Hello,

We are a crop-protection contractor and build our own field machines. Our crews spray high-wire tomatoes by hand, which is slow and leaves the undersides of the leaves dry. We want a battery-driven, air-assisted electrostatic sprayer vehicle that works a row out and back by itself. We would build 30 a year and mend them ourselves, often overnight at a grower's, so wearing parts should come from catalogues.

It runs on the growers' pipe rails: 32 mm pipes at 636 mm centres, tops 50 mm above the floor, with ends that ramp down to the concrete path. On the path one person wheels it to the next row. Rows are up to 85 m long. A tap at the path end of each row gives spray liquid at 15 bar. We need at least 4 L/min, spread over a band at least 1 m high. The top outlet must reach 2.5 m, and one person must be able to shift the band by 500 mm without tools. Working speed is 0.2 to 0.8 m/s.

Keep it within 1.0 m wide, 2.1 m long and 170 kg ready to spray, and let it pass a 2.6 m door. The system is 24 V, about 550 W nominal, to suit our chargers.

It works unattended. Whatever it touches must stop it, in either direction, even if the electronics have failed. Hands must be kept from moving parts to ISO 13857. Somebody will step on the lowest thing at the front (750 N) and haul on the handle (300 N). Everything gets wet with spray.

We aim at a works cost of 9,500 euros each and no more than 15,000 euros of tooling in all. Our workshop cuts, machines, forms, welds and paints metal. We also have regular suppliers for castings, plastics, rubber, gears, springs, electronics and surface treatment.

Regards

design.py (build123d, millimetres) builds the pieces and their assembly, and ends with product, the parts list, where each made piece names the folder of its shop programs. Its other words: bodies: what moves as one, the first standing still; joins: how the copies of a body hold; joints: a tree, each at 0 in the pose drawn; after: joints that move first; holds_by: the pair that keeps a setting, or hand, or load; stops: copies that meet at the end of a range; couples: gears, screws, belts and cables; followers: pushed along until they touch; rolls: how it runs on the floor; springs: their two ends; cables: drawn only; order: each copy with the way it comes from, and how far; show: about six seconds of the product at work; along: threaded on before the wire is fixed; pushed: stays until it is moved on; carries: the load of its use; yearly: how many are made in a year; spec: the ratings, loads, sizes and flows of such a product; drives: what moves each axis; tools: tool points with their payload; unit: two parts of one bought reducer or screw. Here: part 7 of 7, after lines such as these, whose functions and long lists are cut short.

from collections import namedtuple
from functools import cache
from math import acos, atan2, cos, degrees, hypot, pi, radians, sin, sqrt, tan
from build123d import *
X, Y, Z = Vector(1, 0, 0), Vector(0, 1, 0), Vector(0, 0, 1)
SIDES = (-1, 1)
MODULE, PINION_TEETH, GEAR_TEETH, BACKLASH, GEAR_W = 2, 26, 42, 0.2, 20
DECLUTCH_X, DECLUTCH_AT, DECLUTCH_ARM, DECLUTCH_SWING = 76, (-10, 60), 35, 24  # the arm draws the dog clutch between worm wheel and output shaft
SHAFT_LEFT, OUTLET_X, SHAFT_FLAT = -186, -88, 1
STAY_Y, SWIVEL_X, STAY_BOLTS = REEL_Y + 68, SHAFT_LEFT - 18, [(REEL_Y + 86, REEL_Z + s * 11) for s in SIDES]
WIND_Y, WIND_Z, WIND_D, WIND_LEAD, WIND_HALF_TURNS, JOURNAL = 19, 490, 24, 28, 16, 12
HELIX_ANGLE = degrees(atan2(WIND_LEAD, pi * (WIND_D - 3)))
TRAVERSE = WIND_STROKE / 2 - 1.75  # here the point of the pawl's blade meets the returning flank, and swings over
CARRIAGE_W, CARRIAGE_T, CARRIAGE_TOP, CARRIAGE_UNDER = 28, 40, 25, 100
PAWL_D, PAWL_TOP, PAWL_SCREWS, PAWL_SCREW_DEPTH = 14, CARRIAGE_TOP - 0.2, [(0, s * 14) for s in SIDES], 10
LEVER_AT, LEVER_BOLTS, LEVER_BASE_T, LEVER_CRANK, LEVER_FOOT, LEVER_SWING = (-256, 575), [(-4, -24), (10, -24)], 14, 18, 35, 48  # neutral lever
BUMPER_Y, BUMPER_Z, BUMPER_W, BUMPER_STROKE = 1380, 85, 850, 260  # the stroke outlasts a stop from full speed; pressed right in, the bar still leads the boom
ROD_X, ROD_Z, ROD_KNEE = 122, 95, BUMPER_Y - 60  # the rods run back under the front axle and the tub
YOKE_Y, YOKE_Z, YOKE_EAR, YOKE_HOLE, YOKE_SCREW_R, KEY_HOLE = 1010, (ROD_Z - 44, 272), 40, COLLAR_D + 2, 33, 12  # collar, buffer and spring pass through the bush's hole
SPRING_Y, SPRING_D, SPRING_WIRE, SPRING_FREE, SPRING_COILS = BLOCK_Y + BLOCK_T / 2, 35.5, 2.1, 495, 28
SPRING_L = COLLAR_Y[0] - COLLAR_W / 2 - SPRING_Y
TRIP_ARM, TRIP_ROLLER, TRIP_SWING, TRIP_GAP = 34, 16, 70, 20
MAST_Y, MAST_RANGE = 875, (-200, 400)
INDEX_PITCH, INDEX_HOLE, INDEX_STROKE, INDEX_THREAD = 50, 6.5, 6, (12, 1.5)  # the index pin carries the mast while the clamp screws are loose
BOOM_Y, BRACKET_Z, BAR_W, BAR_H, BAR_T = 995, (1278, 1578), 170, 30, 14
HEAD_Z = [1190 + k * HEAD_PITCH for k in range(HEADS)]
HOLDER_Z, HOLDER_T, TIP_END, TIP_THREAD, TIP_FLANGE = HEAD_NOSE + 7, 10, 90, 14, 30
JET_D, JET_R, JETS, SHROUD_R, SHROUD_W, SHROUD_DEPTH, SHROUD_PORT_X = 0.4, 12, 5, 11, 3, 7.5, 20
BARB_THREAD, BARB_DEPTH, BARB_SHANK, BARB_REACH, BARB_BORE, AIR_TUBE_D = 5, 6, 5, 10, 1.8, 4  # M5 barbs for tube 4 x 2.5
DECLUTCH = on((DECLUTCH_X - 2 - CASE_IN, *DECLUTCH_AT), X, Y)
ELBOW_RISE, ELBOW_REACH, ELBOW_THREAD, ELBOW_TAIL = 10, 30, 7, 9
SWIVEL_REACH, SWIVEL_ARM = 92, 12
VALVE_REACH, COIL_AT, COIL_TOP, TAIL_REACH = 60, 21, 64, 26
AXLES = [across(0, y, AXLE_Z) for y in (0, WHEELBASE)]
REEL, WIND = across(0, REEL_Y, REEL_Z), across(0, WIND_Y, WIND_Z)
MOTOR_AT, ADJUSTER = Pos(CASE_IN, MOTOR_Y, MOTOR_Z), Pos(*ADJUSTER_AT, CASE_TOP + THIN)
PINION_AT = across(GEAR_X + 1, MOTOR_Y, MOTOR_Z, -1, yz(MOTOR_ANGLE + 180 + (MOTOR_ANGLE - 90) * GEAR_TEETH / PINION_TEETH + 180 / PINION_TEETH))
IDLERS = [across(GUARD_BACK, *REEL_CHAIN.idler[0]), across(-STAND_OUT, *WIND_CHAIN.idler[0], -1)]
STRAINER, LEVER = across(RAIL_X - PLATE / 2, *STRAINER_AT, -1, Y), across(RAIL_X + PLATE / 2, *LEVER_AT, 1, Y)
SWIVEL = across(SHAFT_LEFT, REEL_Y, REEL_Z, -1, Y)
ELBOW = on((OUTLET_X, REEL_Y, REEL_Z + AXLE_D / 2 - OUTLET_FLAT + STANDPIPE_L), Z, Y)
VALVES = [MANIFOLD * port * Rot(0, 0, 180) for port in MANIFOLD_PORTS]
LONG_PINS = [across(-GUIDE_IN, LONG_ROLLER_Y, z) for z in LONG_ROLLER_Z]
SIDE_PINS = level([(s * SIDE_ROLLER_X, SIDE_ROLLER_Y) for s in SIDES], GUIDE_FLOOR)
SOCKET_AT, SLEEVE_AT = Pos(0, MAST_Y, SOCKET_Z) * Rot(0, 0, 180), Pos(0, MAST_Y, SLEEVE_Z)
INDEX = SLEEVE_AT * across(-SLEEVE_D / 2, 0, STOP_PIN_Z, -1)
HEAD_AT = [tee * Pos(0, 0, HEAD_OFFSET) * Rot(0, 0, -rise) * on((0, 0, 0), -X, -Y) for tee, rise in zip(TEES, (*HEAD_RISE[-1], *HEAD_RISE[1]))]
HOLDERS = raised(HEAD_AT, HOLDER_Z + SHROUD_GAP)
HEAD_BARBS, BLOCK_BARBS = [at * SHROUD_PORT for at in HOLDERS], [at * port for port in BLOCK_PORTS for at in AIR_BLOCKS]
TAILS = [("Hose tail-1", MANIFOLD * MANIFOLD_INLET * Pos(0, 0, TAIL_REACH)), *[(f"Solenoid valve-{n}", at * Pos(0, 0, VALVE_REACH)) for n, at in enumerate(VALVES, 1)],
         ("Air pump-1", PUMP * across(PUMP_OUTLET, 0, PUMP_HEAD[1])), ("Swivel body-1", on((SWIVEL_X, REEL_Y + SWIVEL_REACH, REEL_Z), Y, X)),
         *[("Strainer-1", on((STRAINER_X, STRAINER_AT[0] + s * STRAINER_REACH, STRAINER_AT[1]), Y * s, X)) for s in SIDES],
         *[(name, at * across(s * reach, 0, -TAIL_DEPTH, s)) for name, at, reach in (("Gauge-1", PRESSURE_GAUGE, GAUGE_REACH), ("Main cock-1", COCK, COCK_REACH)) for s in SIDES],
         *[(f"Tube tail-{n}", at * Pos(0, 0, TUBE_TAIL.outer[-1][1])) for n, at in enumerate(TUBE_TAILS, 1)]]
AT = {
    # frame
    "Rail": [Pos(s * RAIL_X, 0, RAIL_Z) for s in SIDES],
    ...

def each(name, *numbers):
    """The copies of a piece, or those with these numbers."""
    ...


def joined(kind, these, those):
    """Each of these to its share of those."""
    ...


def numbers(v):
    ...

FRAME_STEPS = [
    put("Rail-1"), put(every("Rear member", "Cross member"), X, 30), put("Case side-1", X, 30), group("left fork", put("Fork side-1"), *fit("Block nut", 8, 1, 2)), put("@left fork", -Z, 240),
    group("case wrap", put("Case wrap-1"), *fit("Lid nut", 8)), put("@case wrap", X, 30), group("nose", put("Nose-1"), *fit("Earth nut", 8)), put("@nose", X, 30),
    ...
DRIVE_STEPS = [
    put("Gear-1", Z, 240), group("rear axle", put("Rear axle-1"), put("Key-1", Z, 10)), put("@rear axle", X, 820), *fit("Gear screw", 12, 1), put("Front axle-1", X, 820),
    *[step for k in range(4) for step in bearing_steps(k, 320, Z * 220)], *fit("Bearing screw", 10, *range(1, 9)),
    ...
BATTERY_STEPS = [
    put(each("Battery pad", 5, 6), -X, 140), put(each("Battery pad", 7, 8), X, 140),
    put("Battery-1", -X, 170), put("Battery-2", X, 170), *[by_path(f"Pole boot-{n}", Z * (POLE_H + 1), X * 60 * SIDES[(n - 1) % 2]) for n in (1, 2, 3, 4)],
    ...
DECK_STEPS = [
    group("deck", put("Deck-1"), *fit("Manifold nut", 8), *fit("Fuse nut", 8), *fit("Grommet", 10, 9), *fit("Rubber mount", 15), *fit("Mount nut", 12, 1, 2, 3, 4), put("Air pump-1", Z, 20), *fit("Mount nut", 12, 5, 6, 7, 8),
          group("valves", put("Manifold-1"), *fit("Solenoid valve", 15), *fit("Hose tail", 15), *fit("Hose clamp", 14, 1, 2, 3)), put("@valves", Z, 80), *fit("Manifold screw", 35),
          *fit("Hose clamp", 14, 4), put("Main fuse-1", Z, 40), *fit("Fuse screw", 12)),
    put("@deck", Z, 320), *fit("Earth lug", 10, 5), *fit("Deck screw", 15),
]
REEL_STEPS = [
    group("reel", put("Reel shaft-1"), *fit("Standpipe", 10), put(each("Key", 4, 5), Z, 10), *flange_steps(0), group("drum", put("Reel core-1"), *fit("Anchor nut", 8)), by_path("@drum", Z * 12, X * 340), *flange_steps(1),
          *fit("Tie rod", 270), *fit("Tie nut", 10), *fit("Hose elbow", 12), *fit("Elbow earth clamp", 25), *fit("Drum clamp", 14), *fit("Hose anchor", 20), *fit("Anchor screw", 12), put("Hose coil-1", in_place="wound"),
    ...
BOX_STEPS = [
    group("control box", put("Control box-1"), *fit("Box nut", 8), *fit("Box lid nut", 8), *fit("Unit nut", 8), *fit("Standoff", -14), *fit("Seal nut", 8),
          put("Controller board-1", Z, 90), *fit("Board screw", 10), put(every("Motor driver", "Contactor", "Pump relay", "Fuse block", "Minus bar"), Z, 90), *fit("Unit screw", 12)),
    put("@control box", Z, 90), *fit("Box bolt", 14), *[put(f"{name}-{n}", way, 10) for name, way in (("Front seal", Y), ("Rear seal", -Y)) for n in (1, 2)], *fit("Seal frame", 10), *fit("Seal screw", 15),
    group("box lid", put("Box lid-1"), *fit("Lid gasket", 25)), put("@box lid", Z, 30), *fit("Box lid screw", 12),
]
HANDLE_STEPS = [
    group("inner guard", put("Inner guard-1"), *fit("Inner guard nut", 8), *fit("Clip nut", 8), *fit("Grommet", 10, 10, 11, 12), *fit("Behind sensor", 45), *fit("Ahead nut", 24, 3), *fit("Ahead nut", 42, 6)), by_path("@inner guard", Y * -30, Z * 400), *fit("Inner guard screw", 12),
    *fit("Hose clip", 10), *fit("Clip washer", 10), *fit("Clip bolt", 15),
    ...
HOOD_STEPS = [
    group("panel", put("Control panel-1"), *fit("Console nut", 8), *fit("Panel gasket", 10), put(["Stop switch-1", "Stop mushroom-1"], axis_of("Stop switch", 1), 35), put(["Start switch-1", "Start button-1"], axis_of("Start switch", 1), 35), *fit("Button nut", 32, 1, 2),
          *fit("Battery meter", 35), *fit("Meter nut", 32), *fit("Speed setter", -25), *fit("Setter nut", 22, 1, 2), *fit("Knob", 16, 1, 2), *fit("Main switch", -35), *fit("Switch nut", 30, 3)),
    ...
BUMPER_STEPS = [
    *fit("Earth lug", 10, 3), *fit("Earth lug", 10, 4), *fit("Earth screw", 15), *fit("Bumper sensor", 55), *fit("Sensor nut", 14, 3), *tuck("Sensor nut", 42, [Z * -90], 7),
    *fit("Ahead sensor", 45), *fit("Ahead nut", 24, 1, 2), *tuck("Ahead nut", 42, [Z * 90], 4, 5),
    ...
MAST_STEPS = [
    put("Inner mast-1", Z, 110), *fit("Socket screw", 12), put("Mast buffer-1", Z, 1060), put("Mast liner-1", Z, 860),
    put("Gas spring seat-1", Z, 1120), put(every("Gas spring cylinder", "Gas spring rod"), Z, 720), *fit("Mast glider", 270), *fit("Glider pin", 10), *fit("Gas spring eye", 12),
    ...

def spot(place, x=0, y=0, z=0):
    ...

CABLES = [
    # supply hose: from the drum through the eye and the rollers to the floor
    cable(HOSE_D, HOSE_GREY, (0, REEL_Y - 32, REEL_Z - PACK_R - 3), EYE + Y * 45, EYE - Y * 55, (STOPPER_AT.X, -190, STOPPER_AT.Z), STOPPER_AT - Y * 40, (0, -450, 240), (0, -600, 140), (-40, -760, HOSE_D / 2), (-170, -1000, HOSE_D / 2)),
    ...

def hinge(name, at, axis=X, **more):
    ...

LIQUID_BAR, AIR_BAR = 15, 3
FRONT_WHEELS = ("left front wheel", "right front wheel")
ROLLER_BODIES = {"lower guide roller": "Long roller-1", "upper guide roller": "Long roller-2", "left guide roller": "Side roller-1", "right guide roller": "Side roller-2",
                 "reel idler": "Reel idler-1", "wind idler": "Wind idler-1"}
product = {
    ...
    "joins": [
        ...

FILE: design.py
        *joined("snap", each("Hose grommet"), [*["Hose bracket-1"] * 2, *["Hose eye-1"] * 3]), *joined("clamp", each("Hose clamp"), [copy for copy, _ in TAILS]), ["Drum clamp-1", "Hose elbow-1", "clamp"],
        ["Elbow earth clamp-1", "Hose elbow-1", "clamp"], ["Swivel earth clamp-1", "Swivel body-1", "clamp"],
    ],
    "joints": [
        hinge("rear axle", AXLES[0]), hinge("front axle", AXLES[1]), hinge("motor output", PINION_AT), hinge("reel", REEL), hinge("level-wind", WIND),
        *[hinge(name, at, on="front axle") for name, at in zip(FRONT_WHEELS, AT["Front rim"])],
        {"name": "traverse", "type": "slide", "on": "frame", "moves": "traverse", "at": numbers(WIND.position), "axis": [1, 0, 0], "range": [-TRAVERSE, TRAVERSE]},
        {"name": "pawl", "type": "hinge", "on": "traverse", "moves": "pawl", "at": [0, WIND_Y, WIND_Z + CARRIAGE_TOP - PAWL_D / 2], "axis": [0, 0, 1], "range": [-2 * HELIX_ANGLE, 0]},
        {"name": "mast", "type": "slide", "on": "frame", "moves": "mast", "at": numbers(SLEEVE_AT.position), "axis": [0, 0, 1], "range": list(MAST_RANGE), "holds_by": ["Clamp screw-1", "Inner mast-1"],
         "after": {"index pin": INDEX_STROKE}},
        {"name": "index pin", "type": "slide", "on": "mast", "moves": "index pin", "at": numbers(INDEX.position), "axis": [-1, 0, 0], "range": [0, INDEX_STROKE]},
        {"name": "bumper", "type": "slide", "on": "frame", "moves": "bumper", "at": [ROD_X, YOKE_Y, ROD_Z], "axis": [0, -1, 0], "range": [0, BUMPER_STROKE]},
        hinge("trip lever", AT["Trip lever"][0], -X, range=[0, TRIP_SWING]),
        hinge("neutral", LEVER, -X, range=[0, LEVER_SWING], holds_by=["Neutral lever-1", "Lever base-1"]), hinge("declutch", MOTOR_AT * DECLUTCH, -X, range=[0, DECLUTCH_SWING]),
        *[hinge(name, at, Plane(at).z_dir) for name, at in zip(ROLLER_BODIES, LONG_PINS + SIDE_PINS + IDLERS)],
    ],
    "stops": [
        {"joint": "mast", "at": MAST_RANGE[0], "between": ["Mast liner-1", "Mast buffer-1"]}, {"joint": "mast", "at": MAST_RANGE[1], "between": ["Stop pin-1", "Inner mast-1"]},
        *[{"joint": "traverse", "at": s * TRAVERSE, "between": ["Pawl-1", "Wind screw-1"]} for s in SIDES],
        {"joint": "bumper", "at": 0, "between": ["Bumper buffer-2", "Yoke bush-2"]}, {"joint": "bumper", "at": BUMPER_STROKE, "between": ["Bumper collar-4", "Yoke bush-2"]},
        *[{"joint": joint, "at": at, "between": pair} for joint, end, pair in (("index pin", INDEX_STROKE, ["Index pin-1", "Index body-1"]), ("neutral", LEVER_SWING, ["Neutral lever-1", "Lever base-1"]),
                                                                               ("declutch", DECLUTCH_SWING, ["Declutch arm-1", "Gear motor-1"]), ("trip lever", TRIP_SWING, ["Trip lever-1", "Bumper switch-1"])) for at in (0, end)],
    ],
    "couples": [
        {"follows": "motor output", "drive": "rear axle", "ratio": -GEAR_TEETH / PINION_TEETH, "between": ["Pinion-1", "Gear-1"]},
        # The chain turns the sprocket 1.1 to 2.1 times as fast as the hose needs. Going out, the freewheel overruns; coming back, the clutch slips at 11 N m
        # (760 N on two linings at a radius of 25) and pulls the hose with 60 to 105 N. The reel is listed at the sprocket's speed
        {"follows": "reel", "drive": "rear axle", "between": ["Clutch sprocket-1", "Axle sprocket-1"], "belt": "Reel chain-1"},
        {"follows": "level-wind", "drive": "reel", "between": ["Screw sprocket-1", "Shaft sprocket-1"], "belt": "Wind chain-1"},
        {"follows": "traverse", "drive": "level-wind", "ratio": -WIND_LEAD / 360, "between": ["Pawl-1", "Wind screw-1"], "unit": True},
        # in neutral the output shaft turns free of worm and brake, and the carriage is wheeled by its handle
        {"follows": "declutch", "drive": "neutral", "ratio": DECLUTCH_SWING / LEVER_SWING, "cable": True},
    ],
    "followers": [{"joint": "pawl", "between": ["Pawl-1", "Wind screw-1"], "pushed": True},  # the groove's ends swing it from one hand to the other
                  {"joint": "trip lever", "between": ["Trip lever-1", "Rod cap-2", "Bumper rod-2"], "toward": -1}],
    "rolls": {"along": [0, 1, 0], "wheels": [["rear axle", *each("Tyre")], *[list(pair) for pair in zip(FRONT_WHEELS, each("Front tyre"))]], "driven_by": "rear axle"},
    # 0.72 N m at 3300 rpm, through 48.5:1 at 65%: 22.5 N m at 68 rpm, which is 200 N and 0.8 m/s on the rail rollers.
    # The bumper alone stops the carriage from 0.8 m/s within its stroke, by either of two channels: its sensor through the board, and its limit switch through the stop circuit.
    # The two ahead sensors only slow it to 0.2 m/s within 1 m of an obstacle, so that at the row's end it turns back short of the limit switch. Coming back, it stops for what the behind sensor sees within 0.7 m of the handle.
    "drives": [{"joint": "rear axle", "by": ["Gear motor-1", "Motor shaft-1"], "rated": 22.5, "peak": 50, "speed": 408, "brake": True}],
    "tools": [{"on": "Liquid riser-2", "at": [0, BOOM_Y, HEAD_Z[2]], "payload_kg": 0.5}],  # the liquid in the boom
    "carries": [{"on": ["Reel core-1"], "newtons": 56}],  # the liquid in the hose
    "springs": [{"copy": copy, "from": ["frame", [s * ROD_X, SPRING_Y, ROD_Z]], "to": ["bumper", [s * ROD_X, SPRING_Y + SPRING_L, ROD_Z]]} for copy, s in zip(each("Bumper spring"), SIDES)],
    "cables": CABLES,
    "order": [*FRAME_STEPS, *DRIVE_STEPS, *BUMPER_STEPS, *BATTERY_STEPS, *DECK_STEPS, *REEL_STEPS, *BOX_STEPS, *HANDLE_STEPS, *HOOD_STEPS, *MAST_STEPS],
    "show": [
        {"move": {"neutral": LEVER_SWING, "index pin": INDEX_STROKE}, "seconds": 0.3},
        {"move": {"mast": 350}, "seconds": 1},
        {"move": {"neutral": 0, "index pin": 0}, "seconds": 0.3},
        {"move": {"rear axle": -720}, "seconds": 2, "steady": True},
        {"move": {"bumper": 160}, "seconds": 0.3},
        {"move": {"rear axle": 0, "bumper": 0}, "seconds": 2, "steady": True},
        {"move": {"index pin": INDEX_STROKE}, "seconds": 0.1},
        {"move": {"mast": 0}, "seconds": 0.8},
        {"move": {"index pin": 0}, "seconds": 0.1},
    ],
    "spec": {
        "grams": 135000, "volts": 24, "watts": 550,
        "loads": [{"on": "Handle loop-1", "newtons": 300, "way": [0, -1, 0]}, {"joint": "bumper", "newtons": 350}, {"on": "Bumper bar-1", "newtons": 750, "way": [0, 0, -1]}, {"joint": "rear axle", "newton_metres": 55},
                  *[{"in": copy, "bar": LIQUID_BAR} for copy in ("Reel shaft-1", "Manifold-1", "Liquid riser-1", "Head body-1")], {"in": "Air riser-1", "bar": AIR_BAR}],
        "flows": [
            {"of": "water", "bar": LIQUID_BAR, "in": numbers(spot(SWIVEL, SWIVEL_REACH - 3, 0, SHAFT_LEFT - SWIVEL_X)), "out": numbers(spot(ELBOW, ELBOW_REACH - 3, 0, ELBOW_RISE)), "bore": 4},
            {"of": "water", "bar": LIQUID_BAR, "in": numbers(spot(AT["Hose tail"][0], z=TAIL_REACH - 3)), "out": numbers(spot(VALVES[1], z=VALVE_REACH - 3)), "bore": 4},
            {"of": "water", "bar": LIQUID_BAR, "in": numbers(spot(AT["Tube tail"][0], z=20)), "out": numbers(spot(HEAD_AT[0], z=TIP_END - 8)), "bore": 1},
            {"of": "air", "bar": AIR_BAR, "in": numbers(spot(AT["Tube tail"][2], z=20)), "out": numbers(spot(AT["Air nozzle"][0], z=12)), "bore": 1},
            {"of": "air", "bar": AIR_BAR, "in": numbers(spot(AT["Tube tail"][2], z=20)), "out": numbers(spot(BLOCK_BARBS[0], z=BARB_REACH - 3)), "bore": 1},
            {"of": "air", "bar": AIR_BAR, "in": numbers(spot(HEAD_BARBS[0], z=BARB_REACH - 3)), "out": numbers(spot(HOLDERS[0], -SHROUD_R, 0, SHROUD_DEPTH - 2)), "bore": 1},
        ],
    },
}
